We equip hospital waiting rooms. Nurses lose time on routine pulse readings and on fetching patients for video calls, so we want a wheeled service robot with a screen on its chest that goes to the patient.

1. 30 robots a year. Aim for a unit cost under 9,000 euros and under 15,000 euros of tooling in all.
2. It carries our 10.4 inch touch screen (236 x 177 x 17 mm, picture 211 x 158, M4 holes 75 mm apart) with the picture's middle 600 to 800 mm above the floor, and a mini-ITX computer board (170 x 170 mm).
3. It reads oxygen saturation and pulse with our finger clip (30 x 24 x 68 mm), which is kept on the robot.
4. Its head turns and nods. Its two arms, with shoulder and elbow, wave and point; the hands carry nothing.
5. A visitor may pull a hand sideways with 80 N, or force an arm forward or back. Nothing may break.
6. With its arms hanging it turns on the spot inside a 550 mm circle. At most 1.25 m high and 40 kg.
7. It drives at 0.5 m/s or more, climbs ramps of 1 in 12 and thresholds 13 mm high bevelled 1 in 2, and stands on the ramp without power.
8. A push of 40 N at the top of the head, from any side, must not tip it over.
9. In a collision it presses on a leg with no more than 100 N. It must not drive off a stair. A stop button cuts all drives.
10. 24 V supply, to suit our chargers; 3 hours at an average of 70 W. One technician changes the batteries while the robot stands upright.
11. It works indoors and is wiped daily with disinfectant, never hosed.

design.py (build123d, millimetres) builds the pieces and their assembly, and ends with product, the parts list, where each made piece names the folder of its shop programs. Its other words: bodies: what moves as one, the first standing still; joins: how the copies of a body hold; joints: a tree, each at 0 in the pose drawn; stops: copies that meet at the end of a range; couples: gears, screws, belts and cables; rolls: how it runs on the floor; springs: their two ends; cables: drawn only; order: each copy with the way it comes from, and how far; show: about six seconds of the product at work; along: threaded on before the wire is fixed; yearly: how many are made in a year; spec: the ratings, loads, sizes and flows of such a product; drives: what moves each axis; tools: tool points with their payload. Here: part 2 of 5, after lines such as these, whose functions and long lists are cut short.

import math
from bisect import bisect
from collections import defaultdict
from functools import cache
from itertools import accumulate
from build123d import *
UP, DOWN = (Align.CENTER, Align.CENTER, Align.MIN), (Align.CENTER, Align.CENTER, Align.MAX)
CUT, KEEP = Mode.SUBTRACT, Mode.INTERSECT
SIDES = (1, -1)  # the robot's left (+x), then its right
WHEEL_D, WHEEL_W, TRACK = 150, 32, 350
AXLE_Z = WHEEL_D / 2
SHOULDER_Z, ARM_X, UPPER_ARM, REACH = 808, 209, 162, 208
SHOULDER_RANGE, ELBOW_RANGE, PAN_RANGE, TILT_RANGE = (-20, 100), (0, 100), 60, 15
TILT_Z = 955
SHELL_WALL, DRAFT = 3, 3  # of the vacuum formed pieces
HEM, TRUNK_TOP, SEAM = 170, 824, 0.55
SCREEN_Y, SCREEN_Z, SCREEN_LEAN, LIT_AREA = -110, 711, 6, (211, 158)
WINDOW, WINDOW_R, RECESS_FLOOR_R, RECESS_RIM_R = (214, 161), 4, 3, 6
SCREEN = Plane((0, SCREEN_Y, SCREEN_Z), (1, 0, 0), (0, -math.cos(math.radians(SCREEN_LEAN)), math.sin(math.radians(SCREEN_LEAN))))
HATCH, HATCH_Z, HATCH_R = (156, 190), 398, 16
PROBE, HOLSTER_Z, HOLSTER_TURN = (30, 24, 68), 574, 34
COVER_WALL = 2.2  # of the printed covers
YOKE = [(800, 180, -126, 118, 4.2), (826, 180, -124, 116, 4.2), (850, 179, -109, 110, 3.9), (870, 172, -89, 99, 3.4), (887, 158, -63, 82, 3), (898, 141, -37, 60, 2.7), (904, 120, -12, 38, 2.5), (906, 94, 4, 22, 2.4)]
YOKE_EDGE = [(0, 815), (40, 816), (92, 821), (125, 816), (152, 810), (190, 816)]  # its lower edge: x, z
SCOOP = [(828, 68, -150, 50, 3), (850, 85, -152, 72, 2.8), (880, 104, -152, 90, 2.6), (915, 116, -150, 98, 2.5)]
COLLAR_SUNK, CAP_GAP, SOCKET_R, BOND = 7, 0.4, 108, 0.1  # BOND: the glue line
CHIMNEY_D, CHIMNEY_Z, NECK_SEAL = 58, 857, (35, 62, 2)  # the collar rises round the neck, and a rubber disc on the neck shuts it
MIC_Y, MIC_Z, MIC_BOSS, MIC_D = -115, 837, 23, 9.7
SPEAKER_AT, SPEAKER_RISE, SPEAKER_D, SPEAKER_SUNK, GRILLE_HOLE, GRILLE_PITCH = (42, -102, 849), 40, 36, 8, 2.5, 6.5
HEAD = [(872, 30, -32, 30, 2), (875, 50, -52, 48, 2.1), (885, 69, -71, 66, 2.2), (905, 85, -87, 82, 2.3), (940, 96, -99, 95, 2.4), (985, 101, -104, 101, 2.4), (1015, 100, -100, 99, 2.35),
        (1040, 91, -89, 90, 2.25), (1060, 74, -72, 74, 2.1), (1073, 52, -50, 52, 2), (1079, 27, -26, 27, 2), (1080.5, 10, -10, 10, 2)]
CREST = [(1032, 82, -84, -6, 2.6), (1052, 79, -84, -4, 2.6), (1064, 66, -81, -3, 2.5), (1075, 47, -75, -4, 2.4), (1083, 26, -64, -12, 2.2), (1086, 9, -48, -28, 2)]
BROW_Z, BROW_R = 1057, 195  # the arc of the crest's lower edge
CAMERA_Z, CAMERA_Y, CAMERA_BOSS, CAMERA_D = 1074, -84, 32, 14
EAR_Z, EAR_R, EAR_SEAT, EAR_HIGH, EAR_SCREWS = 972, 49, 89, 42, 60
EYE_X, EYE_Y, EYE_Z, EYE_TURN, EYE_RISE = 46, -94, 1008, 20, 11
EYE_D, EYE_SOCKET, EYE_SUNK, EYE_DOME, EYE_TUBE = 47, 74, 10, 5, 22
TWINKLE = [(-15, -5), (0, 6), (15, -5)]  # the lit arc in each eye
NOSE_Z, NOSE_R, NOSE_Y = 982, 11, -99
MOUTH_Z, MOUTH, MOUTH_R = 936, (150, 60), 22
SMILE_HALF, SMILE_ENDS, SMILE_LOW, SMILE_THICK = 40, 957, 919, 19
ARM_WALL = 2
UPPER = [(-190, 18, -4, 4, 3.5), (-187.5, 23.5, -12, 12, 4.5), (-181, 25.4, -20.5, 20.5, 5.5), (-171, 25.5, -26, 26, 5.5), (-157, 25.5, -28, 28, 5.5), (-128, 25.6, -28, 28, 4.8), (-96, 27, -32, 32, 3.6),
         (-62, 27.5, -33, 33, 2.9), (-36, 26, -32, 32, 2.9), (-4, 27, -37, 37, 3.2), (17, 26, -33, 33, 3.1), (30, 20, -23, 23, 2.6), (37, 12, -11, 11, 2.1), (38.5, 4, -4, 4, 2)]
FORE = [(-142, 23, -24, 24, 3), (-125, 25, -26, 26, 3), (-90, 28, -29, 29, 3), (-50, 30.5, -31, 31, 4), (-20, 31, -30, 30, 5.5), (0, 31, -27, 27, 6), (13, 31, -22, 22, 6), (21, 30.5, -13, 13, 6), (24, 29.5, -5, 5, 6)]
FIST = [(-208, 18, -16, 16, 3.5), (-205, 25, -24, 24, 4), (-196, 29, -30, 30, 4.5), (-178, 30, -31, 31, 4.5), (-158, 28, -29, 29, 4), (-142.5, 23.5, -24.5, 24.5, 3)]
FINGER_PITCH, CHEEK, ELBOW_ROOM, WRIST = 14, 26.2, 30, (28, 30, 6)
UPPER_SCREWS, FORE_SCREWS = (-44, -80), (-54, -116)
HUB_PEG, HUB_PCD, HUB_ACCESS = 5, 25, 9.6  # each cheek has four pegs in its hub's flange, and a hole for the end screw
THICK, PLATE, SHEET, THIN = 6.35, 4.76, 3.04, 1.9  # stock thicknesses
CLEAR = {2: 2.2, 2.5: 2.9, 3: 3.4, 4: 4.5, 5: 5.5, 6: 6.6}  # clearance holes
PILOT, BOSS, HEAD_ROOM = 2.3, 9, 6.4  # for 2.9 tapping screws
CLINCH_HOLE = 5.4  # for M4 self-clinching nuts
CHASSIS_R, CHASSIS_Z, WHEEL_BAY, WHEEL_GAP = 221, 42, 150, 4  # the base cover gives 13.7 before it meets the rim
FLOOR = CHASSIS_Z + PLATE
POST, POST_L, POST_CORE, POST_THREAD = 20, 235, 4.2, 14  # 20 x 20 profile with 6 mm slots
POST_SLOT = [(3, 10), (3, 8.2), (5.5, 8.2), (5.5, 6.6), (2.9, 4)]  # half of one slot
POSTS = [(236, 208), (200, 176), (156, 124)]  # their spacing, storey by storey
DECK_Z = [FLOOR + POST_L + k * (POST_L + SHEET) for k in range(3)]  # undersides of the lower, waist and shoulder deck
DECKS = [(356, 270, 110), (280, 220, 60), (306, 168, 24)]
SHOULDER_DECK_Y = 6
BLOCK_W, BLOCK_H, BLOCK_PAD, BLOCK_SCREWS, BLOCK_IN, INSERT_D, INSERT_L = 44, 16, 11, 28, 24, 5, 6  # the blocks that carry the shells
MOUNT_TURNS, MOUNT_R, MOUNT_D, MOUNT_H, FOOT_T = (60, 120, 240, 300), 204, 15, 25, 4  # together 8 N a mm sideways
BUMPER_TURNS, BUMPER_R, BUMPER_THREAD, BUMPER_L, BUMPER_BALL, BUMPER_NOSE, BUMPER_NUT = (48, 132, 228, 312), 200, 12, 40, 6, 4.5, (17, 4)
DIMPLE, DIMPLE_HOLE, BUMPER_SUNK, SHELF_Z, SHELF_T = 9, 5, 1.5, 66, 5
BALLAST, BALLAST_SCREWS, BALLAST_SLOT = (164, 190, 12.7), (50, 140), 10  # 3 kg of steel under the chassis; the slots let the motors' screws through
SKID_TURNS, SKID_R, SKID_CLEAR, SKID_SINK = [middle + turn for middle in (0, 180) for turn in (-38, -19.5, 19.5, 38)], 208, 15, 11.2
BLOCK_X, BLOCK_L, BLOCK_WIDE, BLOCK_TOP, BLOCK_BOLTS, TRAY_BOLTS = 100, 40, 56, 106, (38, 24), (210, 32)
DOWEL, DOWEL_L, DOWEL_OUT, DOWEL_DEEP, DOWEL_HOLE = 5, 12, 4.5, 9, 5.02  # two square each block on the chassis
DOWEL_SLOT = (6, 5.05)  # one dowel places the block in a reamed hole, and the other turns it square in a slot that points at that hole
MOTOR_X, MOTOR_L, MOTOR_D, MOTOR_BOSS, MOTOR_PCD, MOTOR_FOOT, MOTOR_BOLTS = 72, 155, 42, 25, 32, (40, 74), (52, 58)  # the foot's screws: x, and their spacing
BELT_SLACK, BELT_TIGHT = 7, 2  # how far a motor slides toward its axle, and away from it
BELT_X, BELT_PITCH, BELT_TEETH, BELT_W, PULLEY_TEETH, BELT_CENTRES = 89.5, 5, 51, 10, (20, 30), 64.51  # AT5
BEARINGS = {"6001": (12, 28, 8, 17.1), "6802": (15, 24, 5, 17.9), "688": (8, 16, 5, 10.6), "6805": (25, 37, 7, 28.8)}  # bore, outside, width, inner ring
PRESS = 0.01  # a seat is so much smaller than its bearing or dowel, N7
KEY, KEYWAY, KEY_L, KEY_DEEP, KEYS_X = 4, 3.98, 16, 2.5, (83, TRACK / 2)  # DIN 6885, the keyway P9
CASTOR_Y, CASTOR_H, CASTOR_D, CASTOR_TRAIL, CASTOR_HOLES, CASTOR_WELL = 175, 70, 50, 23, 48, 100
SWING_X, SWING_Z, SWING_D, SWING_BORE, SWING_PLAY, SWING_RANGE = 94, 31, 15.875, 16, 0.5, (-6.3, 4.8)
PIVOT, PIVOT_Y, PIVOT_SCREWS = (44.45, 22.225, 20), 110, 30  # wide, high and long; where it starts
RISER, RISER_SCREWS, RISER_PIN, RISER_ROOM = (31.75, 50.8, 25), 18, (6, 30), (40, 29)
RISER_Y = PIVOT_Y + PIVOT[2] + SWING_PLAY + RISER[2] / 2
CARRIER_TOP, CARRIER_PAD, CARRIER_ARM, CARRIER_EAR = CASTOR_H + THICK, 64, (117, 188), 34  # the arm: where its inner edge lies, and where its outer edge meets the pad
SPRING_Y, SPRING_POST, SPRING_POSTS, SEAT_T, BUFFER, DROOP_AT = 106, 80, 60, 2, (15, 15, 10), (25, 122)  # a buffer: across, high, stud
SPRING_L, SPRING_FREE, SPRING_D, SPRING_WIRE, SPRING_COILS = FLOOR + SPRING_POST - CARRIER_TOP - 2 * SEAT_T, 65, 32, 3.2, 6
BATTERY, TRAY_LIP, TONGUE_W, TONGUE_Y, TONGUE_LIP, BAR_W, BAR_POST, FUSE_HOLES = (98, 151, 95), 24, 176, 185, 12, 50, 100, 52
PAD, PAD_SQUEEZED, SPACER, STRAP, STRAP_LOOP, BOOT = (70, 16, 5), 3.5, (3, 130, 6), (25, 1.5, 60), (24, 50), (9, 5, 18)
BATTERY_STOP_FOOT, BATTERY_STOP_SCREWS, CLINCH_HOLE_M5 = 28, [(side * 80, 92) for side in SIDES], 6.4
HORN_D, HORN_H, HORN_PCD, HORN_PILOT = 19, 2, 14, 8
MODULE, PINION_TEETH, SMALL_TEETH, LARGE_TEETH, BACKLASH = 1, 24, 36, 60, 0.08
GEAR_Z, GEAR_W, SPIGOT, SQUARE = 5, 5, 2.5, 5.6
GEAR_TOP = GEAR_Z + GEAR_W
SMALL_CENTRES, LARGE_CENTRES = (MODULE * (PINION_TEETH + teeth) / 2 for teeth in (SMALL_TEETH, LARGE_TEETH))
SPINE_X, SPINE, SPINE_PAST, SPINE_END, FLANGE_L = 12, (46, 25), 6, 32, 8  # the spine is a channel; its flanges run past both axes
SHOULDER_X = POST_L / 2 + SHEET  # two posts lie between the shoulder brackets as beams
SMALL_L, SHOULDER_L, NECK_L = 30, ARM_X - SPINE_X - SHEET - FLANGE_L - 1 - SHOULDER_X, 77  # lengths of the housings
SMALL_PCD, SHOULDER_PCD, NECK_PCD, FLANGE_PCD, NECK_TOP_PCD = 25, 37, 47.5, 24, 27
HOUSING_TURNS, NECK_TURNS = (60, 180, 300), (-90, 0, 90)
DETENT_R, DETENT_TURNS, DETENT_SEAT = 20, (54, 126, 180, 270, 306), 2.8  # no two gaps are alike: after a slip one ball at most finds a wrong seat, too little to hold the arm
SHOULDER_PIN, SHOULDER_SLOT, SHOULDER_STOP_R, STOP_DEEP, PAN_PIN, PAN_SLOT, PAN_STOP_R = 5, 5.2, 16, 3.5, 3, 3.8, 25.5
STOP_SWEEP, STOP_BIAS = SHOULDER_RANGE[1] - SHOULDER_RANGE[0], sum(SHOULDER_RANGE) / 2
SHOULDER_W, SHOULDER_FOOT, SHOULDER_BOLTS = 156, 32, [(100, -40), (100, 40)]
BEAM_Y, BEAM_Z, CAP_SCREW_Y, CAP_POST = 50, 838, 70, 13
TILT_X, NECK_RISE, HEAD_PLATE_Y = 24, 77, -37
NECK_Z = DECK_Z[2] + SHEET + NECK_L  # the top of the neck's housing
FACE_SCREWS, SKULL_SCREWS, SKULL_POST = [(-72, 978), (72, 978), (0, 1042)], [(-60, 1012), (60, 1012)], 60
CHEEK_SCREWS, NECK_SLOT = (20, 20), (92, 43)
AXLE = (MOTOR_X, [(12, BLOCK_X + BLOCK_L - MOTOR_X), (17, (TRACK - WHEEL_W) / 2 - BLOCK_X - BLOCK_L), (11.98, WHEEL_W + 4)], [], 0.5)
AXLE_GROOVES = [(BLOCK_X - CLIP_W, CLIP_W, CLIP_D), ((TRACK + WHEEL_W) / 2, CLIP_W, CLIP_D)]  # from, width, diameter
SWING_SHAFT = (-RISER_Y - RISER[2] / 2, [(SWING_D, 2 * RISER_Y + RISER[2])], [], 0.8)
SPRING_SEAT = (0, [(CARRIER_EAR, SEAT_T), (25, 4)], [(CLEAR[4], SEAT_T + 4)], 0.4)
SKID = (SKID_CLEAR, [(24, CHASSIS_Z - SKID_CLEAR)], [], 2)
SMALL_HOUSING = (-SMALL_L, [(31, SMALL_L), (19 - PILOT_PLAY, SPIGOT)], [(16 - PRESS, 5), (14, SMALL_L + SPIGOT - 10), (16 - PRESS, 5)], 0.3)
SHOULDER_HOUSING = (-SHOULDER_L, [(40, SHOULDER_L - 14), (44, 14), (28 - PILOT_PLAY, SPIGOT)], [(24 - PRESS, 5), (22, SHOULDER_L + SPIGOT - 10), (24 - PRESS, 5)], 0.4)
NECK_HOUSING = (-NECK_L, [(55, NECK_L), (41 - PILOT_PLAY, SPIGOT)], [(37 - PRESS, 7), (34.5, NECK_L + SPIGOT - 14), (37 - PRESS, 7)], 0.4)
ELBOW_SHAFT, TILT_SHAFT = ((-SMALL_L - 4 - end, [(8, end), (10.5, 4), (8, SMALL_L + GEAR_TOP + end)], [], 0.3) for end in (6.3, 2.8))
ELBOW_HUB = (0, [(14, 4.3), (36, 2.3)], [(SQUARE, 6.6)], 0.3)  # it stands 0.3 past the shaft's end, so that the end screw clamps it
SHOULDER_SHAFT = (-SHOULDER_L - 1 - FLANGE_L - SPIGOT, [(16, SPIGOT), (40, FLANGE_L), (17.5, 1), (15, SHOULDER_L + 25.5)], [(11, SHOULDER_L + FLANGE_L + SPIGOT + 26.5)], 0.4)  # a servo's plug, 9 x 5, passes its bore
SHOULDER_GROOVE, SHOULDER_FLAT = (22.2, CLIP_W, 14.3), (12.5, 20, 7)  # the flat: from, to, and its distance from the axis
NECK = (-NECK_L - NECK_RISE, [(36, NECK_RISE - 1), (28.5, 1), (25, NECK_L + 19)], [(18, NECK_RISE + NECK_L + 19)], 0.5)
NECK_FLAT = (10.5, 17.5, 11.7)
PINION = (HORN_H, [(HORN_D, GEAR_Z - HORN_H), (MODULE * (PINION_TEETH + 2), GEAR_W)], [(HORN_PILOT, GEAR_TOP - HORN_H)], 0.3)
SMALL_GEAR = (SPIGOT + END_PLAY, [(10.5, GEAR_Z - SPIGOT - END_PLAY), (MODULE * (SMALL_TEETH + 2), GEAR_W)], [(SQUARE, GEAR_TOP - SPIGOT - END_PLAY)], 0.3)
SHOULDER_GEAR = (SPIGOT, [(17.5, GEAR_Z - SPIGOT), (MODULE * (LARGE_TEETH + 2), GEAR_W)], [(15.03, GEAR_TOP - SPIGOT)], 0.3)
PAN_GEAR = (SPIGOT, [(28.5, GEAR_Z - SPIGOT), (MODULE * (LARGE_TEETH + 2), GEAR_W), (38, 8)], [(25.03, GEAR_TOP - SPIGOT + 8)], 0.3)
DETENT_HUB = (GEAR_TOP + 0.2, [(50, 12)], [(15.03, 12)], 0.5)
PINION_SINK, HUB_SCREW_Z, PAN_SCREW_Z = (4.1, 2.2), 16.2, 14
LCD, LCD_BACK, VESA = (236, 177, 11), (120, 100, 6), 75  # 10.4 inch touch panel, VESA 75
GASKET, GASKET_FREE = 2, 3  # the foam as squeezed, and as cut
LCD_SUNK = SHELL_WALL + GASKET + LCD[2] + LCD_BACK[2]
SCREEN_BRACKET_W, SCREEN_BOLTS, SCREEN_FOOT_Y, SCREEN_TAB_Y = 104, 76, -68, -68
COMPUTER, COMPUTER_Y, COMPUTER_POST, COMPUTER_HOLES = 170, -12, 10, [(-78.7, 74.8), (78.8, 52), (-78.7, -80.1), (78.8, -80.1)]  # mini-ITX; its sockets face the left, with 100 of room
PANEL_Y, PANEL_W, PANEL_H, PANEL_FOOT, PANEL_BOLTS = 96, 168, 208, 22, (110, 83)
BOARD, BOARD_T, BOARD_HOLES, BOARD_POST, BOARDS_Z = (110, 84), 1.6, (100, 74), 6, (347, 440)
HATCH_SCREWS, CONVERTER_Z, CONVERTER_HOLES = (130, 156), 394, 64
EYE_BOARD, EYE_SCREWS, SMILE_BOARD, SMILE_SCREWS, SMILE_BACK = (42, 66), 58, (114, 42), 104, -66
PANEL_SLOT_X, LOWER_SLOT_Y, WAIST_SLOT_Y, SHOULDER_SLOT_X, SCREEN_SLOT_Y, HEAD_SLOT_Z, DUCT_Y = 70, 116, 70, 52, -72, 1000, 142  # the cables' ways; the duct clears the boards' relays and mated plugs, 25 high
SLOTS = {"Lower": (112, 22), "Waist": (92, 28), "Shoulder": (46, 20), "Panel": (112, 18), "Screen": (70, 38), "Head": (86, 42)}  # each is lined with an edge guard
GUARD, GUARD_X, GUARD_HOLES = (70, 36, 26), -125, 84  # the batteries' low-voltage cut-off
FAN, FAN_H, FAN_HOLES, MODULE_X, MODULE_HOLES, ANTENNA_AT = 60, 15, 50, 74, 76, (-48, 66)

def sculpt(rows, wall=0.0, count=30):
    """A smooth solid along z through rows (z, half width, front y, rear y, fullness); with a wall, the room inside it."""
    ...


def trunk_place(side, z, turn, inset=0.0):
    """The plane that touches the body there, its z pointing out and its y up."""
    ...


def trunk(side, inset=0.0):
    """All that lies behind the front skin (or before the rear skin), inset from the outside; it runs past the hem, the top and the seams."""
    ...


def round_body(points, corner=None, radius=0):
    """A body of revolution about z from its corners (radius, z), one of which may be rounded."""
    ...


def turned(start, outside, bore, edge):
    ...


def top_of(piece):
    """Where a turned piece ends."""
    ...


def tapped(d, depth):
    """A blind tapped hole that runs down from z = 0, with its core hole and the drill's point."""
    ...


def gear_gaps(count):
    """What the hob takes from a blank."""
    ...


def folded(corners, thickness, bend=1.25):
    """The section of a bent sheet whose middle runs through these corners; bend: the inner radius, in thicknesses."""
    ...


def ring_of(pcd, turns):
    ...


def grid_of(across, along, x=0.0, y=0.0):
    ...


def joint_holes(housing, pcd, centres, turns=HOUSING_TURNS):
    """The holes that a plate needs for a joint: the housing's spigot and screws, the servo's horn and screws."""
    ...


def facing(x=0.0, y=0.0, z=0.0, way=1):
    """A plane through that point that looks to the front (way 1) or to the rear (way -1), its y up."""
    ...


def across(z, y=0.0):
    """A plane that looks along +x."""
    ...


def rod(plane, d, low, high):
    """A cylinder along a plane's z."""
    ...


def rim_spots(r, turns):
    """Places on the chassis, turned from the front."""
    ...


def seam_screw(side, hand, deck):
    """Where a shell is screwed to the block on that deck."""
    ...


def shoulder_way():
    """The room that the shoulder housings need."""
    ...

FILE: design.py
def make_shell_block(deck):
    """Stands on a deck's left edge and takes one screw of each shell"""
    edge, low = DECKS[deck][0] / 2, DECK_Z[deck] + SHEET
    with BuildPart() as block:
        with BuildSketch(Plane.XY.offset(low)), Locations((edge - BLOCK_IN / 2 + 5, 0)):
            RectangleRounded(BLOCK_IN + 10, BLOCK_W, 3)
        extrude(amount=BLOCK_H)
        with Locations((edge - BLOCK_IN, 0, low + 6)):
            Box(2 * 17, BLOCK_W, BLOCK_H, align=UP, mode=CUT)
        with Locations((edge - BLOCK_IN + 9, 0, low + 6)), GridLocations(0, BLOCK_SCREWS, 1, 2):
            Hole(CLEAR[3] / 2)
        for side in SIDES:
            at = seam_screw(side, 1, deck).offset(-SHELL_WALL - BOND)
            add(rod(at, BLOCK_PAD, -12, 0))
            add(rod(at, INSERT_D, -11, 1), mode=CUT)
    return block.part


def holster_place():
    """Upright, at the body's left front."""
    at = trunk_place(-1, HOLSTER_Z, HOLSTER_TURN)
    return Plane(at.origin, (-at.z_dir.Y, at.z_dir.X, 0), (at.z_dir.X, at.z_dir.Y, 0))


def make_probe_holster():
    at = holster_place()
    with BuildPart() as holster:
        with BuildSketch(Plane(at.origin + at.z_dir * 9 - Vector(0, 0, 20), at.x_dir, (0, 0, 1))):
            RectangleRounded(PROBE[0] + 5, PROBE[1] + 23, 8)
        extrude(amount=40)
        add(trunk(-1, -BOND), mode=CUT)
        with BuildSketch(Plane(at.origin + at.z_dir * 18 - Vector(0, 0, 17), at.x_dir, (0, 0, 1))):
            RectangleRounded(PROBE[0] + 0.6, PROBE[1] + 0.6, 6)
        extrude(amount=40, mode=CUT)
    return holster.part


def make_screen_gasket():
    with BuildPart() as gasket:
        with BuildSketch():
            RectangleRounded(WINDOW[0] + 12, WINDOW[1] + 12, WINDOW_R + 4)
            RectangleRounded(*WINDOW, WINDOW_R, mode=CUT)
        extrude(amount=GASKET_FREE)
    return gasket.part


# ---------------------------------------------------------------- shoulder caps and collar
@cache
def make_left_shoulder_cap():
    """Two screws from the side hold it to the shoulder bracket. It lifts off over the arm, and then the body's shells are free."""
    posts = [across(BEAM_Z, way * CAP_SCREW_Y) for way in SIDES]
    kept = [rod(at, CAP_POST, SHOULDER_X, 190) + Solid.make_box(60, COVER_WALL, 60, Plane((SHOULDER_X + 2, at.origin.Y - COVER_WALL / 2, BEAM_Z))) for at in posts]  # each with a rib up to the roof
    with BuildPart() as cap:
        add(sculpt(YOKE))
        with Locations((0.3, 0, 850)):
            Box(200, 300, 200, align=(Align.MIN, Align.CENTER, Align.CENTER), mode=KEEP)
        add(sculpt(YOKE, COVER_WALL) - sculpt(SCOOP, -3.5) - kept, mode=CUT)  # a rim stays round the neck opening
        add(sculpt(YOKE, COLLAR_SUNK - CAP_GAP) - kept, mode=CUT)
        add(sculpt(SCOOP), mode=CUT)
        with BuildSketch(Plane.XZ):
            with BuildLine():
                Spline(YOKE_EDGE, tangents=((1, 0), (1, 0.2)))
                Polyline(YOKE_EDGE[-1], (YOKE_EDGE[-1][0], 780), (0, 780), YOKE_EDGE[0])
            make_face()
        extrude(amount=150, both=True, mode=CUT)
        add([shoulder_way(), rod(facing(0, 0, MIC_Z), MIC_BOSS + 1, 90, 140)], mode=CUT)
        with Locations(*[at.offset(190) for at in posts]):
            CounterBoreHole(CLEAR[4] / 2, 4.2, 190 - SHOULDER_X - 4, 191 - SHOULDER_X)
    return cap.part


def make_right_shoulder_cap():
    with BuildPart() as cap:
        add(mirror(make_left_shoulder_cap(), Plane.YZ, mode=Mode.PRIVATE))
    return cap.part


def speaker_place(side):
    return Plane(Pos(side * SPEAKER_AT[0], *SPEAKER_AT[1:]) * Rot(90 - SPEAKER_RISE, 0, 0))


def make_collar():
    socket, floor = Pos(0, 0, TILT_Z) * Rot(0, 0, 45), TILT_Z - SOCKET_R
    with BuildPart() as kept:  # what stays of the inside: the socket's wall, the hub and the seats
        with Locations(socket):
            Sphere(SOCKET_R + COVER_WALL)
        add(rod(Plane.XY, CHIMNEY_D, NECK_Z, floor + 6))
        add([rod(speaker_place(side), SPEAKER_D + 5, -SPEAKER_SUNK - 4, 4) for side in SIDES])
    with BuildPart() as collar:
        add(sculpt(YOKE, COLLAR_SUNK))
        add(sculpt([(TRUNK_TOP + 1, *SCOOP[0][1:]), *SCOOP[1:]], -8) & Solid.make_box(300, 400, 100, Plane((-150, -200, TRUNK_TOP + 1))), mode=KEEP)
        add(sculpt(YOKE, COLLAR_SUNK + COVER_WALL) - kept.part, mode=CUT)
        with Locations(socket):
            Sphere(SOCKET_R, mode=CUT)
        add(rod(Plane.XY, CHIMNEY_D, NECK_Z, CHIMNEY_Z))
        add(rod(Plane.XY, NECK[1][0][0] + 2, NECK_Z - 1, CHIMNEY_Z + 1), mode=CUT)
        with Locations((0, 0, CHIMNEY_Z)), PolarLocations(NECK_PCD / 2, 3, 90):
            CounterBoreHole(CLEAR[3] / 2, 3.2, CHIMNEY_Z - NECK_Z - 4, 25)
        add(facing(0, MIC_Y, MIC_Z) * round_body([(0, 0), (MIC_BOSS / 2, 0), (MIC_BOSS / 2, -19), (0, -19)], 1, 3))
        add([rod(facing(0, MIC_Y, MIC_Z), d, -24, high) for d, high in ((MIC_D + 0.1, -2), (6, 1))], mode=CUT)
        for side in SIDES:
            at = speaker_place(side)
            add([rod(at, SPEAKER_D + 0.1, -20, -SPEAKER_SUNK), rod(at, SPEAKER_D - 4, -20, -4)], mode=CUT)
            with BuildSketch(at):
                Circle(GRILLE_HOLE / 2)
                for ring in (1, 2):
                    with PolarLocations(ring * GRILLE_PITCH, 6 * ring):
                        Circle(GRILLE_HOLE / 2)
            extrude(amount=6, both=True, mode=CUT)
    return collar.part


def make_neck_seal():
    """It is stretched over the neck, and lies on the collar's chimney and over its screws"""
    bore, outside, thick = NECK_SEAL
    with BuildPart() as seal:
        with BuildSketch():
            Circle(outside / 2)
            Circle(bore / 2, mode=CUT)
        extrude(amount=thick)
    return seal.part


# ---------------------------------------------------------------- head
def eye_place(side):
    return Plane(Pos(side * EYE_X, EYE_Y, EYE_Z) * Rot(0, 0, side * EYE_TURN) * Rot(90 - EYE_RISE, 0, 0))


def ear_place(side):
    return Plane((side * EAR_SEAT, 0, EAR_Z), (0, side, 0), (side, 0, 0))


def head_half(side, kept):
    """The front (-1) or rear (1) half of the head, hollow but for what is kept, with the seats for the ears and the slot for the neck."""
    ears = [ear_place(hand) for hand in SIDES]
    pads = [rod(at.shift_origin(at.origin + Vector(0, side * EAR_SCREWS / 2, 0)), BOSS, -7.5, 0) for at in ears]
    with BuildPart() as half:
        add(sculpt(HEAD))
        add(Solid.make_box(240, 120, 240, Plane((-120, 0.15 if side > 0 else -120.15, 860))), mode=KEEP)
        add(sculpt(HEAD, COVER_WALL) - [rod(at, 2 * (EAR_R + 0.4 + COVER_WALL), -COVER_WALL, 20) for at in ears] - pads - kept, mode=CUT)
        add([rod(at, 2 * (EAR_R + 0.4), 0, 20) for at in ears], mode=CUT)
        with Locations(*[Plane(at.origin + Vector(0, side * EAR_SCREWS / 2, 0), z_dir=at.z_dir) for at in ears]):
            Hole(PILOT / 2, 8)
        with BuildSketch(Plane.XY.offset(HEAD[0][0] - 1)):
            SlotOverall(*NECK_SLOT, rotation=90)
        extrude(amount=14, mode=CUT)
    return half.part


def mouth_prism(grow=0.0):
    with BuildPart() as prism:
        with BuildSketch(facing(0, -30, MOUTH_Z)):
            RectangleRounded(MOUTH[0] + 2 * grow, MOUTH[1] + 2 * grow, MOUTH_R + grow)
        extrude(amount=90)
    return prism.part


def smile_prism(grow=0.0):
    with BuildPart() as prism:
        with BuildSketch(facing(0, -30, 0)) as smile:
            with BuildLine():
                ThreePointArc((-SMILE_HALF, SMILE_ENDS), (0, SMILE_LOW), (SMILE_HALF, SMILE_ENDS))
                ThreePointArc((7 - SMILE_HALF, SMILE_ENDS), (0, SMILE_LOW + SMILE_THICK), (SMILE_HALF - 7, SMILE_ENDS))
                for side in SIDES:
                    Line((side * SMILE_HALF, SMILE_ENDS), (side * (SMILE_HALF - 7), SMILE_ENDS))
            make_face()
            fillet(smile.vertices(), 1.5)
            if grow:
                offset(amount=grow)
        extrude(amount=90)
    return prism.part


def make_face_shell():
    eyes, r = [eye_place(side) for side in SIDES], EYE_D / 2
    kept = [at * round_body([(0, -EYE_TUBE), (r + COVER_WALL, -EYE_TUBE), (r + COVER_WALL, -EYE_SUNK - 1.2), (EYE_SOCKET / 2 + 3.8, 0), (0, 0)]) for at in eyes]
    kept += [rod(at.shift_origin(at.from_local_coords((0, way * EYE_SCREWS / 2))), 7, -EYE_TUBE, 0) for at in eyes for way in SIDES]
    kept += [rod(facing(x, HEAD_PLATE_Y - SHEET, z), BOSS, 0, 70) for x, z in FACE_SCREWS]
    with BuildPart() as face:
        add(head_half(-1, kept))
        with Locations(facing(0, NOSE_Y, NOSE_Z)):
            Sphere(NOSE_R, arc_size1=15)
        add([at * round_body([(0, -EYE_TUBE - 1), (r, -EYE_TUBE - 1), (r, -EYE_SUNK), (EYE_SOCKET / 2, 0), (EYE_SOCKET / 2, 2), (0, 2)]) for at in eyes], mode=CUT)
        add([mouth_prism(), rod(facing(0, 0, CAMERA_Z), CAMERA_D + 1, 30, 90)], mode=CUT)
        with Locations(*[at.offset(-EYE_TUBE) for at in eyes]), GridLocations(0, EYE_SCREWS, 1, 2):
            Cylinder(0.85, 6, align=UP, mode=CUT)
        add([rod(facing(x, HEAD_PLATE_Y - SHEET, z), PILOT, -1, 9) for x, z in FACE_SCREWS], mode=CUT)
    return face.part


def make_skull():
    posts = [facing(x, HEAD_PLATE_Y + SKULL_POST, z, -1) for x, z in SKULL_SCREWS]
    with BuildPart() as skull:
        add(head_half(1, [rod(at, 12, 0, 80) for at in posts]))
        with Locations(*[at.offset(80) for at in posts]):
            CounterBoreHole(CLEAR[4] / 2, 4.2, 76, 81)
    return skull.part


def make_crest():
    with BuildPart() as crest:
        add(sculpt(CREST))
        add(rod(facing(0, 0, BROW_Z - BROW_R), 2 * BROW_R, -20, 120), mode=CUT)
        add(facing(0, CAMERA_Y, CAMERA_Z) * round_body([(0, 0), (CAMERA_BOSS / 2, 0), (CAMERA_BOSS / 2, -30), (6, -56), (0, -56)], 1, 5))
        add(sculpt(HEAD, -BOND), mode=CUT)
        add(rod(facing(0, CAMERA_Y, CAMERA_Z), CAMERA_D + 0.1, -46, 1), mode=CUT)
    return crest.part


def ear_dome(inset=0.0):
    with BuildPart() as dome:
        with BuildSketch(Plane.XZ):
            with BuildLine():
                r, high = EAR_R - inset, EAR_HIGH - inset
                Spline((r, 0), (r - 5, 0.45 * high), (0.5 * r, 0.86 * high), (0, high), tangents=((0, 1), (-1, 0)))
                Polyline((0, high), (0, 0), (r, 0))
            make_face()
        revolve(axis=Axis.Z)
    return dome.part


def make_ear():
    with BuildPart() as ear:
        add(ear_dome())
        add(ear_dome(COVER_WALL) - [rod(Plane((side * EAR_SCREWS / 2, 0, 0)), BOSS + 1, 0, EAR_HIGH) for side in SIDES], mode=CUT)
        with Locations((0, 0, EAR_HIGH)), GridLocations(EAR_SCREWS, 0, 2, 1):
            CounterBoreHole(1.6, HEAD_ROOM / 2, EAR_HIGH - 3)
    return ear.part


def eye_dome():
    r = EYE_D / 2 - 0.05
    with BuildPart() as dome:
        with BuildSketch(Plane.XZ):
            with BuildLine():
                TangentArc((0, EYE_DOME), (r, 0), tangent=(1, 0))
                Polyline((r, 0), (r, -3), (0, -3), (0, EYE_DOME))
            make_face()
        revolve(axis=Axis.Z)
    return dome.part


def twinkle(width):
    with BuildPart() as bar:
        with BuildSketch():
            SlotArc(Edge.make_three_point_arc(*TWINKLE), width)
        extrude(amount=10, both=True)
    return bar.part


def make_eye_lens():
    with BuildPart() as lens:
        add(eye_dome())
        add(twinkle(4.4), mode=CUT)
    return lens.part


def make_eye_light():
    with BuildPart() as light:
        add(twinkle(4.4 - 2 * BOND))
        add(eye_dome(), mode=KEEP)
    return light.part


def make_mouth_panel():
    posts = [facing(side * SMILE_SCREWS / 2, SMILE_BACK, MOUTH_Z + 4) for side in SIDES]
    with BuildPart() as panel:
        add(mouth_prism(3))
        add(sculpt(HEAD), mode=KEEP)
        add(mouth_prism(5) - mouth_prism(-BOND) - sculpt(HEAD, COVER_WALL + BOND), mode=CUT)  # the rebate
        add(sculpt(HEAD, COVER_WALL + 1.6) - [rod(at, 6, 0, 40) for at in posts], mode=CUT)
        add([smile_prism(BOND), *(rod(at, 1.7, -1, 6) for at in posts)], mode=CUT)
    return panel.part


def make_smile_lens():
    with BuildPart() as lens:
        add(smile_prism())
        add(sculpt(HEAD), mode=KEEP)
        add(sculpt(HEAD, COVER_WALL + 1.6), mode=CUT)
    return lens.part


# ---------------------------------------------------------------- arm shells, drawn for the left arm: +x is outward
def arm_side(side):
    return Solid.make_box(40, 100, 300, Plane((0.1 if side > 0 else -40.1, -50, -230)))


def make_upper_arm_half(side):
    """The outer (1) or inner (-1) half. Their bosses clamp the spine between them."""
    spine = (-SPINE_X, 40) if side > 0 else (-40, -SPINE_X - SHEET)
    with BuildPart() as half:
        add(sculpt(UPPER, count=44))
        add(arm_side(side) + [rod(across(z), BOSS + 1, *spine) for z in UPPER_SCREWS], mode=KEEP)
        add(sculpt(UPPER, ARM_WALL, 44) - [rod(across(z), BOSS + 1, *spine) for z in UPPER_SCREWS], mode=CUT)
        add(rod(across(-UPPER_ARM), 15, -40, 40), mode=CUT)
        if side > 0:
            with Locations(*[across(z).offset(40) for z in UPPER_SCREWS]):
                CounterBoreHole(1.6, HEAD_ROOM / 2, 40 + SPINE_X - 3, 60)
        else:
            add([rod(across(0), 42, -40, 0), *(rod(across(z), PILOT, -SPINE_X - SHEET - 8.5, 0) for z in UPPER_SCREWS)], mode=CUT)
    return half.part


def elbow_room(grow, half_width):
    """What the upper arm sweeps through, either way."""
    r, past = ELBOW_ROOM + grow, math.radians(ELBOW_RANGE[1] - 90)
    with BuildPart() as room:
        with BuildSketch(across(0)):
            Polygon((0, -r / math.cos(past)), (60, -r / math.cos(past) - 60 * math.tan(past)), (60, 60), (-60, 60), (-60, -r / math.cos(past) - 60 * math.tan(past)), align=None)
        extrude(amount=half_width, both=True)
    return room.part


def hub_place(side):
    """An elbow hub's seat: the shaft's collar outside (1), the gear's face inside."""
    return Plane((side * (SPINE_X + GEAR_TOP), 0, 0), (0, 1, 0), (side, 0, 0))


def make_forearm_half(side):
    with BuildPart() as half:
        add(sculpt(FORE))
        add(arm_side(side), mode=KEEP)
        wrist = Solid.make_box(80, 80, 10, Plane((-40, -40, FORE[0][0] + ARM_WALL - 10)))
        add(sculpt(FORE, ARM_WALL) - elbow_room(ARM_WALL, 40) - wrist - [rod(across(z), BOSS + 1, -40, 40) for z in FORE_SCREWS], mode=CUT)
        add(elbow_room(0, CHEEK), mode=CUT)
        with BuildSketch(Plane.XY.offset(FORE[0][0])):
            RectangleRounded(*WRIST)
        extrude(amount=ARM_WALL + 1, both=True, mode=CUT)
        (_, neck), (flange, thick) = ELBOW_HUB[1]
        with BuildSketch(hub_place(side).offset(neck + thick + BOND)):  # the hub is bonded into this pocket
            Circle(flange / 2 + BOND)
            with PolarLocations(HUB_PCD / 2, 4, 45):
                Circle(HUB_PEG / 2 - BOND, mode=CUT)
        extrude(amount=-neck, mode=CUT)
        add(rod(hub_place(side), HUB_ACCESS, 0, 20), mode=CUT)
        if side > 0:
            with Locations(*[across(z).offset(40) for z in FORE_SCREWS]):
                CounterBoreHole(1.6, HEAD_ROOM / 2, 40 - 3, 41)
        else:
            add([rod(across(z), PILOT, -9, 0) for z in FORE_SCREWS], mode=CUT)
    return half.part


def make_fist():
    top, (wide, deep, round_) = FIST[-1][0], WRIST
    with BuildPart() as fist:
        add(sculpt(FIST))
        slabs = [Pos(x, 0, 0) * Solid.make_box(1.6, 80, 44, Plane((-0.8, -40, -REACH - 5))) for x in (-FINGER_PITCH, 0, FINGER_PITCH)]  # the gaps between the fingers
        core = Pos(0, 0, 1.2) * sculpt([(z, half - 1.2, front + 1.2, rear - 1.2, full) for z, half, front, rear, full in FIST])
        add([slab - core for slab in slabs], mode=CUT)
        for z, high, grow in ((top, ARM_WALL + 0.7, -0.15), (top + ARM_WALL + 0.7, 2.5, 2.5)):  # neck and flange, trapped in the wrist
            with BuildSketch(Plane.XY.offset(z)):
                RectangleRounded(wide + 2 * grow, deep + 2 * grow, round_ + grow)
            extrude(amount=high)
        room = [(z, half - 3.2, front + 3.2, rear - 3.2, full) for z, half, front, rear, full in FIST]
        add((Pos(0, 0, 3.2) * sculpt(room)) & Solid.make_box(80, 80, 70, Plane((-40, -40, top - 72.5))), mode=CUT)
        with BuildSketch(Plane.XY.offset(top)):
            RectangleRounded(wide - 5, deep - 5, round_ - 2)
        extrude(amount=8, both=True, mode=CUT)
    return fist.part


# ---------------------------------------------------------------- frame
def both_sides(places):
    """Places on the left, and the same turned half round."""
    return [(side * x, side * y) for side in SIDES for x, y in places]


BLOCK_DOWELS = both_sides([(BLOCK_X + BLOCK_L / 2, way * BLOCK_BOLTS[0] / 2) for way in SIDES])
DOWEL_HOLES, DOWEL_SLOTS = BLOCK_DOWELS[::2], BLOCK_DOWELS[1::2]
MOTOR_SCREWS = [(MOTOR_BOLTS[0], way * MOTOR_BOLTS[1] / 2 - BELT_CENTRES) for way in SIDES]
COMPUTER_SCREWS = [(y, COMPUTER_Y - x) for x, y in COMPUTER_HOLES]
GUARD_SCREWS = [(GUARD_X, way * GUARD_HOLES / 2) for way in SIDES]


def block_screws(deck):
    return both_sides([(DECKS[deck][0] / 2 - BLOCK_IN + 9, way * BLOCK_SCREWS / 2) for way in SIDES])


PIVOT_HOLES = [(SWING_X + way * PIVOT_SCREWS / 2, side * (PIVOT_Y + PIVOT[2] / 2)) for side in SIDES for way in SIDES]
SPRING_POST_HOLES = [(side * SPRING_POSTS / 2, -SPRING_Y) for side in SIDES]


def make_chassis():
    with BuildPart() as chassis:
        with BuildSketch() as outline:
            Circle(CHASSIS_R)
            with GridLocations(TRACK - WHEEL_W - 2 * WHEEL_GAP + CHASSIS_R, 0, 2, 1):
                Rectangle(CHASSIS_R, WHEEL_BAY, mode=CUT)  # open to the rim: a wheel comes off sideways
            with GridLocations(0, 2 * CASTOR_Y + CASTOR_WELL, 1, 2):
                SlotCenterToCenter(CASTOR_WELL, CASTOR_WELL, rotation=90, mode=CUT)
            fillet(outline.vertices().filter_by(lambda v: abs(v.X) > CASTOR_WELL or abs(v.Y) > CASTOR_Y + 1), 6)
            with Locations((SWING_X, 0)), GridLocations(0, 2 * RISER_Y, 1, 2):
                RectangleRounded(*RISER_ROOM, 3, mode=CUT)
            with Locations(*both_sides([(x, y + (BELT_SLACK - BELT_TIGHT) / 2) for x, y in MOTOR_SCREWS])):
                SlotCenterToCenter(BELT_SLACK + BELT_TIGHT, CLEAR[4], rotation=90, mode=CUT)  # the belts are set from below
            with Locations(*DOWEL_SLOTS):
                SlotOverall(*DOWEL_SLOT, rotation=90, mode=CUT)
        extrude(amount=PLATE)
        with Locations((0, 0, PLATE)):
            with Locations(*grid_of(*POSTS[0]), *PIVOT_HOLES, *grid_of(*BALLAST_SCREWS)):
                Hole(CLEAR[5] / 2)
            with Locations(*SPRING_POST_HOLES):
                Hole(5 / 2)  # M5
            with Locations(DROOP_AT):
                Hole(4 / 2)  # M4
            with Locations(*both_sides(grid_of(*BLOCK_BOLTS[::-1], BLOCK_X + BLOCK_L / 2))):
                Hole(CLEAR[6] / 2)
            with Locations(*DOWEL_HOLES):
                Hole(DOWEL_HOLE / 2)
            with Locations(*rim_spots(MOUNT_R, MOUNT_TURNS)):
                Hole(CLEAR[5] / 2)  # wide for their M4 screws, to centre the switches in their dimples
            with Locations(*rim_spots(SKID_R, SKID_TURNS)):
                CounterSinkHole(CLEAR[5] / 2, SKID_SINK / 2, counter_sink_angle=90)  # the cover's ribs slide over these
            with Locations(*rim_spots(BUMPER_R, BUMPER_TURNS)):
                CounterSinkHole(DIMPLE_HOLE / 2, DIMPLE / 2, counter_sink_angle=90)
    return chassis.part


def make_ballast_plate():
    """It hangs under the chassis for its weight alone"""
    with BuildPart() as plate:
        with BuildSketch():
            RectangleRounded(*BALLAST[:2], 6)
            with Locations(*both_sides([(x, y + (BELT_SLACK - BELT_TIGHT) / 2) for x, y in MOTOR_SCREWS])):
                SlotCenterToCenter(BELT_SLACK + BELT_TIGHT, BALLAST_SLOT, rotation=90, mode=CUT)
        extrude(amount=BALLAST[2])
        with Locations((0, 0, BALLAST[2])):
            with Locations(*grid_of(*BALLAST_SCREWS)):
                Hole(5 / 2)  # M5
    return plate.part


def post_section():
    """The outline of the 20 x 20 profile: a corner and a slot, four times."""
    quarter = [(POST / 2, POST / 2 - 1), (POST / 2 - 1, POST / 2), *POST_SLOT, *[(-u, v) for u, v in POST_SLOT[::-1]]]
    return [(u * c - v * s, u * s + v * c) for c, s in ((1, 0), (0, 1), (-1, 0), (0, -1)) for u, v in quarter]


def make_post():
    with BuildPart() as post:
        with BuildSketch():
            Polygon(*post_section(), align=None)
            Circle(POST_CORE / 2, mode=CUT)
        extrude(amount=POST_L)
        with Locations((0, 0, POST_THREAD / 2), (0, 0, POST_L - POST_THREAD / 2)):
            Cylinder(5 / 2, POST_THREAD, mode=CUT)  # M5
    return post.part


def make_deck(k):
    """The lower (0), waist (1) or shoulder deck (2)."""
    with BuildPart() as deck:
        with BuildSketch():
            with Locations((0, SHOULDER_DECK_Y * (k == 2))):
                RectangleRounded(*DECKS[k])
            if k == 0:
                with Locations((0, COMPUTER_Y)):
                    RectangleRounded(110, 100, 20, mode=CUT)  # air for the computer
                with Locations((0, LOWER_SLOT_Y)):
                    SlotOverall(*SLOTS["Lower"], mode=CUT)  # cables from the base
            elif k == 1:
                Circle(FAN / 2 - 1.5, mode=CUT)
                with Locations((0, WAIST_SLOT_Y)):
                    SlotOverall(*SLOTS["Waist"], mode=CUT)  # cables to the computer
            else:
                with Locations(Rot(0, 0, 90)):
                    add(joint_holes(NECK_HOUSING, NECK_PCD, LARGE_CENTRES, NECK_TURNS), mode=CUT)
                SlotArc(Edge.make_circle(PAN_STOP_R, start_angle=270 - PAN_RANGE, end_angle=270 + PAN_RANGE), PAN_SLOT, mode=CUT)
                with GridLocations(2 * SHOULDER_SLOT_X, 0, 2, 1):
                    SlotOverall(*SLOTS["Shoulder"], rotation=90, mode=CUT)  # cables to the shoulders and the collar
        extrude(amount=SHEET)
        clear = [{3: [(side * PANEL_BOLTS[0] / 2, PANEL_BOLTS[1]) for side in SIDES]}, {}, {4: both_sides(SHOULDER_BOLTS), 6: [ANTENNA_AT]}][k] | {5: [p for spacing in POSTS[k:k + 2] for p in grid_of(*spacing)]}
        threads = [COMPUTER_SCREWS + GUARD_SCREWS, [*grid_of(FAN_HOLES, FAN_HOLES), *grid_of(2 * MODULE_X, MODULE_HOLES)], []][k]  # M3
        threads = threads + block_screws(k) + [(side * SCREEN_BOLTS / 2, y) for side in SIDES for y in ((), (SCREEN_FOOT_Y,), (SCREEN_TAB_Y,))[k]]
        for d, places in [*((CLEAR[size], places) for size, places in clear.items()), (3, threads)]:
            with Locations((0, 0, SHEET)), Locations(*places):
                Hole(d / 2)
    return deck.part

def make_battery_tray():
    """Its tongue runs between the rear posts toward the sill, and is turned down as a lead-in."""
    front, z = -BATTERY[1] / 2 - PAD_SQUEEZED - THIN / 2, THIN / 2
    with BuildPart() as tray:
        extrude(Plane.YZ * folded([(front, TRAY_LIP), (front, z), (TONGUE_Y, z), (TONGUE_Y, THIN - TONGUE_LIP)], THIN), BLOCK_X + BLOCK_L, both=True)
        with BuildSketch(), Locations((0, BLOCK_WIDE / 2 + TONGUE_Y / 2)), GridLocations(TONGUE_W + TONGUE_Y, 0, 2, 1):
            RectangleRounded(TONGUE_Y, TONGUE_Y, 12)
        extrude(amount=TONGUE_LIP, both=True, mode=CUT)
        with Locations((0, 0, THIN)):
            with GridLocations(*TRAY_BOLTS, 2, 2):
                Hole(CLEAR[5] / 2)
            with Locations(*BATTERY_STOP_SCREWS):
                Hole(CLINCH_HOLE_M5 / 2)
    return tray.part


def make_battery_stop():
    """An angle on the tray that keeps the batteries pressed into the pads on its front lip."""
    y, z = BATTERY[1] / 2 + THIN / 2, THIN / 2
    with BuildPart() as stop:
        extrude(Plane.YZ * folded([(y, TRAY_LIP), (y, z), (y + BATTERY_STOP_FOOT, z)], THIN), TONGUE_W / 2, both=True)
        with Locations((0, 0, THIN)), Locations(*BATTERY_STOP_SCREWS):
            Hole(CLEAR[5] / 2)
    return stop.part


def make_battery_bar():
    with BuildPart() as bar:
        with BuildSketch():
            RectangleRounded(TRAY_BOLTS[0] + 16, BAR_W, 6)
        extrude(amount=SHEET)
        with Locations((0, 0, SHEET)):
            with GridLocations(*TRAY_BOLTS, 2, 2):
                Hole(CLEAR[5] / 2)
            with GridLocations(FUSE_HOLES, 0, 2, 1):
                Hole(3 / 2)  # M3
    return bar.part


def make_board_panel():
    low, back = DECK_Z[0] + SHEET, PANEL_Y + SHEET
    with BuildPart() as panel:
        extrude(Plane.YZ * folded([(PANEL_Y - PANEL_FOOT, low + SHEET / 2), (back - SHEET / 2, low + SHEET / 2), (back - SHEET / 2, low + PANEL_H)], SHEET), PANEL_W / 2, both=True)
        with Locations((0, PANEL_BOLTS[1], low + SHEET)), GridLocations(PANEL_BOLTS[0], 0, 2, 1):
            Hole(3 / 2, 5)  # M3
        with Locations(facing(0, back, 0, -1)):
            with Locations(*grid_of(*HATCH_SCREWS, 0, HATCH_Z)):
                Hole(CLINCH_HOLE / 2, 5)
            with Locations(*[p for z in BOARDS_Z for p in grid_of(*BOARD_HOLES, 0, z)], *[(side * CONVERTER_HOLES / 2, CONVERTER_Z) for side in SIDES]):
                Hole(3 / 2, 5)  # M3
        with BuildSketch(facing(0, back, HATCH_Z)), GridLocations(2 * PANEL_SLOT_X, 0, 2, 1):
            SlotOverall(*SLOTS["Panel"], rotation=90)  # cables to converter and computer
        extrude(amount=SHEET, mode=CUT)
    return panel.part


def make_screen_bracket():
    lean, back = math.radians(SCREEN_LEAN), SCREEN.offset(-LCD_SUNK)
    low, high = (DECK_Z[k] + SHEET + THIN / 2 for k in (1, 2))
    knees = [(SCREEN_Y + (z - SCREEN_Z) * math.tan(lean) + (LCD_SUNK + THIN / 2) / math.cos(lean), z) for z in (low, high)]
    with BuildPart() as bracket:
        extrude(Plane.YZ * folded([(SCREEN_FOOT_Y + 10, low), *knees, (SCREEN_TAB_Y + 10, high)], THIN), SCREEN_BRACKET_W / 2, both=True)
        with Locations(back), GridLocations(VESA, VESA, 2, 2):
            Hole(CLEAR[4] / 2, 3)
        with BuildSketch(back), Locations((0, SCREEN_SLOT_Y)):
            SlotOverall(*SLOTS["Screen"])  # for the screen's cables
        extrude(amount=-3, mode=CUT)
        with Locations((0, SCREEN_FOOT_Y, low + THIN / 2), (0, SCREEN_TAB_Y, high + THIN / 2)), GridLocations(SCREEN_BOLTS, 0, 2, 1):
            Hole(CLEAR[3] / 2, 3)
    return bracket.part


# ---------------------------------------------------------------- wheel drives and castors
def make_bearing_block():
    """Its bore runs along z, and y is up."""
    _, outside, width, _ = BEARINGS["6001"]
    low, high = FLOOR - AXLE_Z, BLOCK_TOP - AXLE_Z
    with BuildPart() as block:
        with BuildSketch(), Locations((0, (low + high) / 2)):
            RectangleRounded(BLOCK_WIDE, high - low, 3)
        extrude(amount=BLOCK_L)
        seat = (outside - PRESS) / 2
        end = [(seat + 0.5, 0), (seat, 0.5), (seat, width), (outside / 2 - 2, width)]  # lead-in, seat and shoulder
        add(round_body([(0, 0), *end, *[(r, BLOCK_L - z) for r, z in end[::-1]], (0, BLOCK_L)]), mode=CUT)
        with Locations(facing(0, low, BLOCK_L / 2)), GridLocations(*BLOCK_BOLTS, 2, 2):
            add(tapped(6, 13), mode=CUT)
        r = (DOWEL - PRESS) / 2
        with Locations(facing(0, low, BLOCK_L / 2)), GridLocations(BLOCK_BOLTS[0], 0, 2, 1):
            add(round_body([(0, 0), (r, 0), (r, -DOWEL_DEEP), (0, -DOWEL_DEEP - 0.6 * r)]), mode=CUT)
        with Locations(facing(0, high, TRAY_BOLTS[0] / 2 - BLOCK_X, -1)), GridLocations(TRAY_BOLTS[1], 0, 2, 1):
            add(tapped(5, 10), mode=CUT)
    return block.part


def groove(start, width, d):
    return Solid.make_cylinder(12, width, Plane.XY.offset(start)) - Solid.make_cylinder(d / 2, width, Plane.XY.offset(start))


def make_axle():
    with BuildPart() as axle:
        add(turned(*AXLE))
        add([groove(*sizes) for sizes in AXLE_GROOVES], mode=CUT)
        with BuildSketch(Plane.YZ.offset(AXLE[1][0][0] / 2 - KEY_DEEP)), Locations(*[(0, x) for x in KEYS_X]):
            SlotOverall(KEY_L, KEYWAY, rotation=90)
        extrude(amount=4, mode=CUT)
    return axle.part


def make_motor_bracket():
    with BuildPart() as bracket:
        extrude(Plane.XZ * folded([(MOTOR_FOOT[0], FLOOR + SHEET / 2), (MOTOR_X + SHEET / 2, FLOOR + SHEET / 2), (MOTOR_X + SHEET / 2, AXLE_Z + 25)], SHEET), MOTOR_FOOT[1] / 2, both=True)
        with Locations(Plane.YZ.offset(MOTOR_X + SHEET)), Locations((0, AXLE_Z)):
            Hole(MOTOR_BOSS / 2 + 0.2, 4)
            with PolarLocations(MOTOR_PCD / 2, 4, 45):
                Hole(4.3 / 2, 4)
        with Locations((MOTOR_BOLTS[0], 0, FLOOR + SHEET)), GridLocations(0, MOTOR_BOLTS[1], 1, 2):
            Hole(CLINCH_HOLE / 2, 4)
    return bracket.part


def make_castor_carrier():
    """Drawn as the rear one; the front one is turned over, and its ear takes the spring."""
    pad, ear, (inner, knee), end = CARRIER_PAD / 2, CARRIER_EAR / 2, CARRIER_ARM, SWING_X + RISER[0] / 2
    with BuildPart() as carrier:
        with BuildSketch() as outline:
            Polygon((-ear, SPRING_Y - ear), (ear, SPRING_Y - ear), (ear, inner), (end, inner), (end, top_of(SWING_SHAFT)), (pad, knee),
                    (pad, CASTOR_Y + pad), (-pad, CASTOR_Y + pad), (-pad, CASTOR_Y - pad), (-ear, inner), align=None)
            fillet(outline.vertices(), 6)
        extrude(amount=THICK)
        with Locations((0, 0, THICK)):
            with Locations(*grid_of(CASTOR_HOLES, CASTOR_HOLES, 0, CASTOR_Y)):
                Hole(6 / 2)  # M6
            with Locations((SWING_X, RISER_Y)), GridLocations(RISER_SCREWS, 0, 2, 1):
                Hole(CLEAR[6] / 2)
            with Locations((0, SPRING_Y)):
                Hole(4 / 2)  # M4
    return carrier.part


def swing_block(size, top, screws, d):
    """A sawn block that reaches up to top. Its bore for the swing shaft runs along z, and y is up."""
    wide, high, long = size
    with BuildPart() as block:
        with BuildSketch(), Locations((0, top - SWING_Z - high / 2)):
            Rectangle(wide, high)
        extrude(amount=long)
        with Locations(-Plane.XY):
            CounterSinkHole(SWING_BORE / 2, SWING_BORE / 2 + 0.5, counter_sink_angle=90)
        with Locations(facing(0, top - SWING_Z, long / 2, -1)), GridLocations(screws, 0, 2, 1):
            add(tapped(d, 13), mode=CUT)
    return block.part


def make_swing_bearing():
    with BuildPart() as bearing:
        add(swing_block(PIVOT, CHASSIS_Z, PIVOT_SCREWS, 5))
    return bearing.part


def make_castor_riser():
    with BuildPart() as riser:
        add(swing_block(RISER, CASTOR_H, RISER_SCREWS, 6))
        add(rod(across(RISER[2] / 2), RISER_PIN[0], -RISER[0], RISER[0]), mode=CUT)
    return riser.part


def make_swing_shaft():
    with BuildPart() as shaft:
        add(turned(*SWING_SHAFT))
        add([rod(across(side * RISER_Y), RISER_PIN[0], -SWING_D, SWING_D) for side in SIDES], mode=CUT)
    return shaft.part


def make_spring_seat():
    with BuildPart() as seat:
        add(turned(*SPRING_SEAT))
    return seat.part


def make_spring_cap():
    with BuildPart() as cap:
        with BuildSketch():
            RectangleRounded(SPRING_POSTS + 16, CARRIER_EAR, 6)
        extrude(amount=SHEET)
        with Locations((0, 0, SHEET)):
            Hole(4 / 2)  # M4
            with GridLocations(SPRING_POSTS, 0, 2, 1):
                Hole(CLEAR[5] / 2)
    return cap.part


def make_skid():
    with BuildPart() as skid:
        add(turned(*SKID))
        with Locations((0, 0, top_of(SKID))):
            add(tapped(5, 14), mode=CUT)
    return skid.part


def make_castor_spring():
    with BuildPart() as spring:
        Cylinder(SPRING_D / 2, SPRING_L, align=UP)
        Cylinder(SPRING_D / 2 - SPRING_WIRE, SPRING_L, align=UP, mode=CUT)
    return spring.part


# ---------------------------------------------------------------- geared joints
def housing(sizes, pcd, turns=HOUSING_TURNS):
    with BuildPart() as body:
        add(turned(*sizes))
        with Locations(*ring_of(pcd, turns)):
            add(tapped(3, 7), mode=CUT)
    return body.part


def make_small_housing():
    with BuildPart() as body:
        add(housing(SMALL_HOUSING, SMALL_PCD))
    return body.part


def make_shoulder_housing():
    with BuildPart() as body:
        add(housing(SHOULDER_HOUSING, SHOULDER_PCD))
        with BuildSketch(Plane.XY.offset(-SHOULDER_L)):
            SlotArc(Edge.make_circle(SHOULDER_STOP_R, start_angle=180 - STOP_SWEEP / 2, end_angle=180 + STOP_SWEEP / 2), SHOULDER_SLOT)
        extrude(amount=STOP_DEEP, mode=CUT)
    return body.part


def make_neck_housing():
    with BuildPart() as body:
        add(housing(NECK_HOUSING, NECK_PCD, NECK_TURNS))
        with Locations(*[Pos(*p, -NECK_L) * Rot(180, 0, 0) for p in ring_of(NECK_PCD, (0, 120, 240))]):
            add(tapped(3, 7), mode=CUT)
    return body.part


def square_ends(sizes):
    """From where to where a small shaft's ends are square."""
    return [(sizes[0], sizes[0] + sizes[1][0][1]), (SMALL_GEAR[0], top_of(sizes))]


def small_shaft(sizes):
    with BuildPart() as shaft:
        add(turned(*sizes))
        for low, high in square_ends(sizes):
            with BuildSketch(Plane.XY.offset(low)):
                Circle(5)
                Rectangle(SQUARE, SQUARE, mode=CUT)
            extrude(amount=high - low, mode=CUT)
        with Locations(Pos(0, 0, top_of(sizes)), Pos(0, 0, sizes[0]) * Rot(180, 0, 0)):
            add(tapped(3, 8), mode=CUT)
    return shaft.part


def make_elbow_shaft():
    with BuildPart() as shaft:
        add(small_shaft(ELBOW_SHAFT))
    return shaft.part


def make_tilt_shaft():
    with BuildPart() as shaft:
        add(small_shaft(TILT_SHAFT))
    return shaft.part


def make_elbow_hub():
    with BuildPart() as hub:
        add(turned(*ELBOW_HUB))
        Box(SQUARE + 0.04, SQUARE + 0.04, 30, mode=CUT)
        with Locations((0, 0, top_of(ELBOW_HUB))), PolarLocations(HUB_PCD / 2, 4, 45):
            Hole(HUB_PEG / 2)
    return hub.part


def flat(start, end, x):
    return Solid.make_box(5, 20, end - start, Plane((x, -10, start)))


def make_shoulder_shaft():
    with BuildPart() as shaft:
        add(turned(*SHOULDER_SHAFT))
        add([groove(*SHOULDER_GROOVE), flat(*SHOULDER_FLAT)], mode=CUT)
        with Locations((0, 0, -SHOULDER_L - 1)):
            with PolarLocations(FLANGE_PCD / 2, 4, 0):
                Hole(3 / 2)  # M3
            with Locations(*ring_of(2 * SHOULDER_STOP_R, (180 - STOP_BIAS, 180 + STOP_BIAS))):
                Hole((SHOULDER_PIN - PRESS) / 2)  # the stop pin goes into one for a left arm, into the other for a right
    return shaft.part


def make_neck():
    with BuildPart() as neck:
        add(turned(*NECK))
        add(flat(*NECK_FLAT), mode=CUT)
        with Locations(Pos(0, 0, NECK[0]) * Rot(180, 0, 0)), PolarLocations(NECK_TOP_PCD / 2, 4, 45):
            add(tapped(3, 7), mode=CUT)
    return neck.part


def make_pinion():
    with BuildPart() as pinion:
        add(turned(*PINION))
        add(gear_gaps(PINION_TEETH), mode=CUT)
        with Locations((0, 0, GEAR_TOP)), PolarLocations(HORN_PCD / 2, 4):
            CounterBoreHole(CLEAR[2] / 2, PINION_SINK[0] / 2, PINION_SINK[1])
    return pinion.part


def make_small_gear():
    with BuildPart() as gear:
        add(turned(*SMALL_GEAR))
        add(gear_gaps(SMALL_TEETH), mode=CUT)
        Box(SQUARE + 0.04, SQUARE + 0.04, 30, mode=CUT)
    return gear.part


def make_shoulder_gear():
    with BuildPart() as gear:
        add(turned(*SHOULDER_GEAR))
        add(gear_gaps(LARGE_TEETH), mode=CUT)
        with Locations((0, 0, GEAR_TOP)), Locations(*ring_of(2 * DETENT_R, DETENT_TURNS)):
            Hole(DETENT_SEAT / 2)  # the plungers' balls sit in these
    return gear.part


def make_pan_gear():
    with BuildPart() as gear:
        add(turned(*PAN_GEAR))
        add(gear_gaps(LARGE_TEETH), mode=CUT)
        with Locations((-PAN_STOP_R, 0, GEAR_TOP)):
            Hole(PAN_PIN / 2)  # for a spring pin
        add(rod(across(PAN_SCREW_Z), 4, 0, 20), mode=CUT)  # M4
    return gear.part


def make_detent_hub():
    with BuildPart() as hub:
        add(turned(*DETENT_HUB))
        with Locations((0, 0, top_of(DETENT_HUB))), Locations(*ring_of(2 * DETENT_R, DETENT_TURNS)):
            Hole(6 / 2)  # M6
        add(rod(across(HUB_SCREW_Z), 5, 0, 30), mode=CUT)  # M5
    return hub.part


SHOULDER_JOINT = Plane((SHOULDER_X, 0, SHOULDER_Z), (0, 1, 0), (-1, 0, 0))
ELBOW_JOINT = Plane((ARM_X - SPINE_X, 0, SHOULDER_Z - UPPER_ARM), (0, 0, 1), (-1, 0, 0))
PAN_JOINT = Plane((0, 0, DECK_Z[2] + SHEET), (0, 1, 0), (0, 0, -1))
TILT_JOINT = Plane((TILT_X, 0, TILT_Z), (0, 1, 0), (1, 0, 0))


def make_shoulder_bracket():
    x, low = SHOULDER_X - SHEET / 2, DECK_Z[2] + 1.5 * SHEET
    with BuildPart() as bracket:
        extrude(Plane.XZ * folded([(SHOULDER_X - SHOULDER_FOOT, low), (x, low), (x, BEAM_Z + POST / 2)], SHEET, 2), SHOULDER_W / 2, both=True)
        fillet(bracket.edges().filter_by(Axis.X).group_by(Axis.Z)[-1], 6)
        extrude(SHOULDER_JOINT * joint_holes(SHOULDER_HOUSING, SHOULDER_PCD, LARGE_CENTRES), SHEET, mode=CUT)
        for y, d in ((BEAM_Y, CLEAR[5]), (CAP_SCREW_Y, CLINCH_HOLE)):
            with Locations(across(BEAM_Z).offset(SHOULDER_X)), GridLocations(2 * y, 0, 2, 1):
                Hole(d / 2, 4)
        with Locations((0, 0, low + SHEET / 2)), Locations(*SHOULDER_BOLTS):
            Hole(CLINCH_HOLE / 2, 4)
    return bracket.part


def make_arm_spine():
    """A channel that is open outward. In the elbow's frame; the shoulder lies along +x."""
    half, tip = (SPINE[0] - SHEET) / 2, SHEET - SPINE[1]
    with BuildPart() as spine:
        extrude(Plane.YZ.offset(UPPER_ARM / 2) * folded([(-half, tip), (-half, SHEET / 2), (half, SHEET / 2), (half, tip)], SHEET), UPPER_ARM / 2 + SPINE_PAST, both=True)
        fillet(spine.edges().filter_by(Axis.Y).group_by(Axis.Z)[0], 4)
        with BuildSketch():
            SlotCenterPoint((UPPER_ARM / 2, 0), (UPPER_ARM, 0), SPINE_END)
        extrude(amount=SHEET)
        extrude(joint_holes(SMALL_HOUSING, SMALL_PCD, SMALL_CENTRES), SHEET, mode=CUT)
        with Locations((UPPER_ARM, 0, SHEET)):
            Hole(SHOULDER_SHAFT[1][0][0] / 2 + 0.2)
            with Locations(*ring_of(FLANGE_PCD, (0, 90, 180, 270)), *[(z, 0) for z in UPPER_SCREWS]):
                Hole(CLEAR[3] / 2)
    return spine.part


def make_neck_bracket():
    x, low = TILT_X + SHEET / 2, NECK_Z + NECK_RISE + SHEET / 2
    with BuildPart() as bracket:
        extrude(Plane.XZ * folded([(-20, low), (x, low), (x, TILT_Z + 30)], SHEET), 80, both=True)
        with BuildSketch(TILT_JOINT) as outline:
            Polygon((-20, -50), (20, -50), (20, -18), (69, -18), (69, 18), (-20, 18), align=None)
            fillet(outline.vertices().filter_by(lambda v: v.Y > -40), 6)
        extrude(amount=50, both=True, mode=KEEP)
        extrude(TILT_JOINT * joint_holes(SMALL_HOUSING, SMALL_PCD, SMALL_CENTRES), SHEET, mode=CUT)
        with Locations((0, 0, low + SHEET / 2)):
            Hole(NECK[2][0][0] / 2, 4)
            with PolarLocations(NECK_TOP_PCD / 2, 4, 45):
                Hole(CLEAR[3] / 2, 4)
    return bracket.part


def make_head_bracket():
    """The tilt shaft runs along z, and the head plate lies toward +x."""
    x = -HEAD_PLATE_Y - SHEET / 2
    with BuildPart() as bracket:
        extrude(Plane.XZ * folded([(-10, SHEET / 2), (x, SHEET / 2), (x, CHEEK_SCREWS[0] + 7)], SHEET), 16, both=True)
        fillet(bracket.edges().filter_by(Axis.Z).group_by(Axis.X)[0], 9)
        Box(SQUARE + 0.04, SQUARE + 0.04, 10, mode=CUT)
        with Locations(Plane.YZ.offset(-HEAD_PLATE_Y)), Locations((0, CHEEK_SCREWS[0])), GridLocations(CHEEK_SCREWS[1], 0, 2, 1):
            Hole(CLEAR[3] / 2, 4)
    return bracket.part


HEAD_BRACKETS = [Plane((TILT_X + GEAR_TOP, 0, TILT_Z), (0, -1, 0), (1, 0, 0)), Plane((TILT_X - SMALL_L - 4, 0, TILT_Z), (0, -1, 0), (-1, 0, 0))]
BRACKET_SCREWS = [(at.offset(CHEEK_SCREWS[0]).origin.X, TILT_Z + way * CHEEK_SCREWS[1] / 2) for at in HEAD_BRACKETS for way in SIDES]
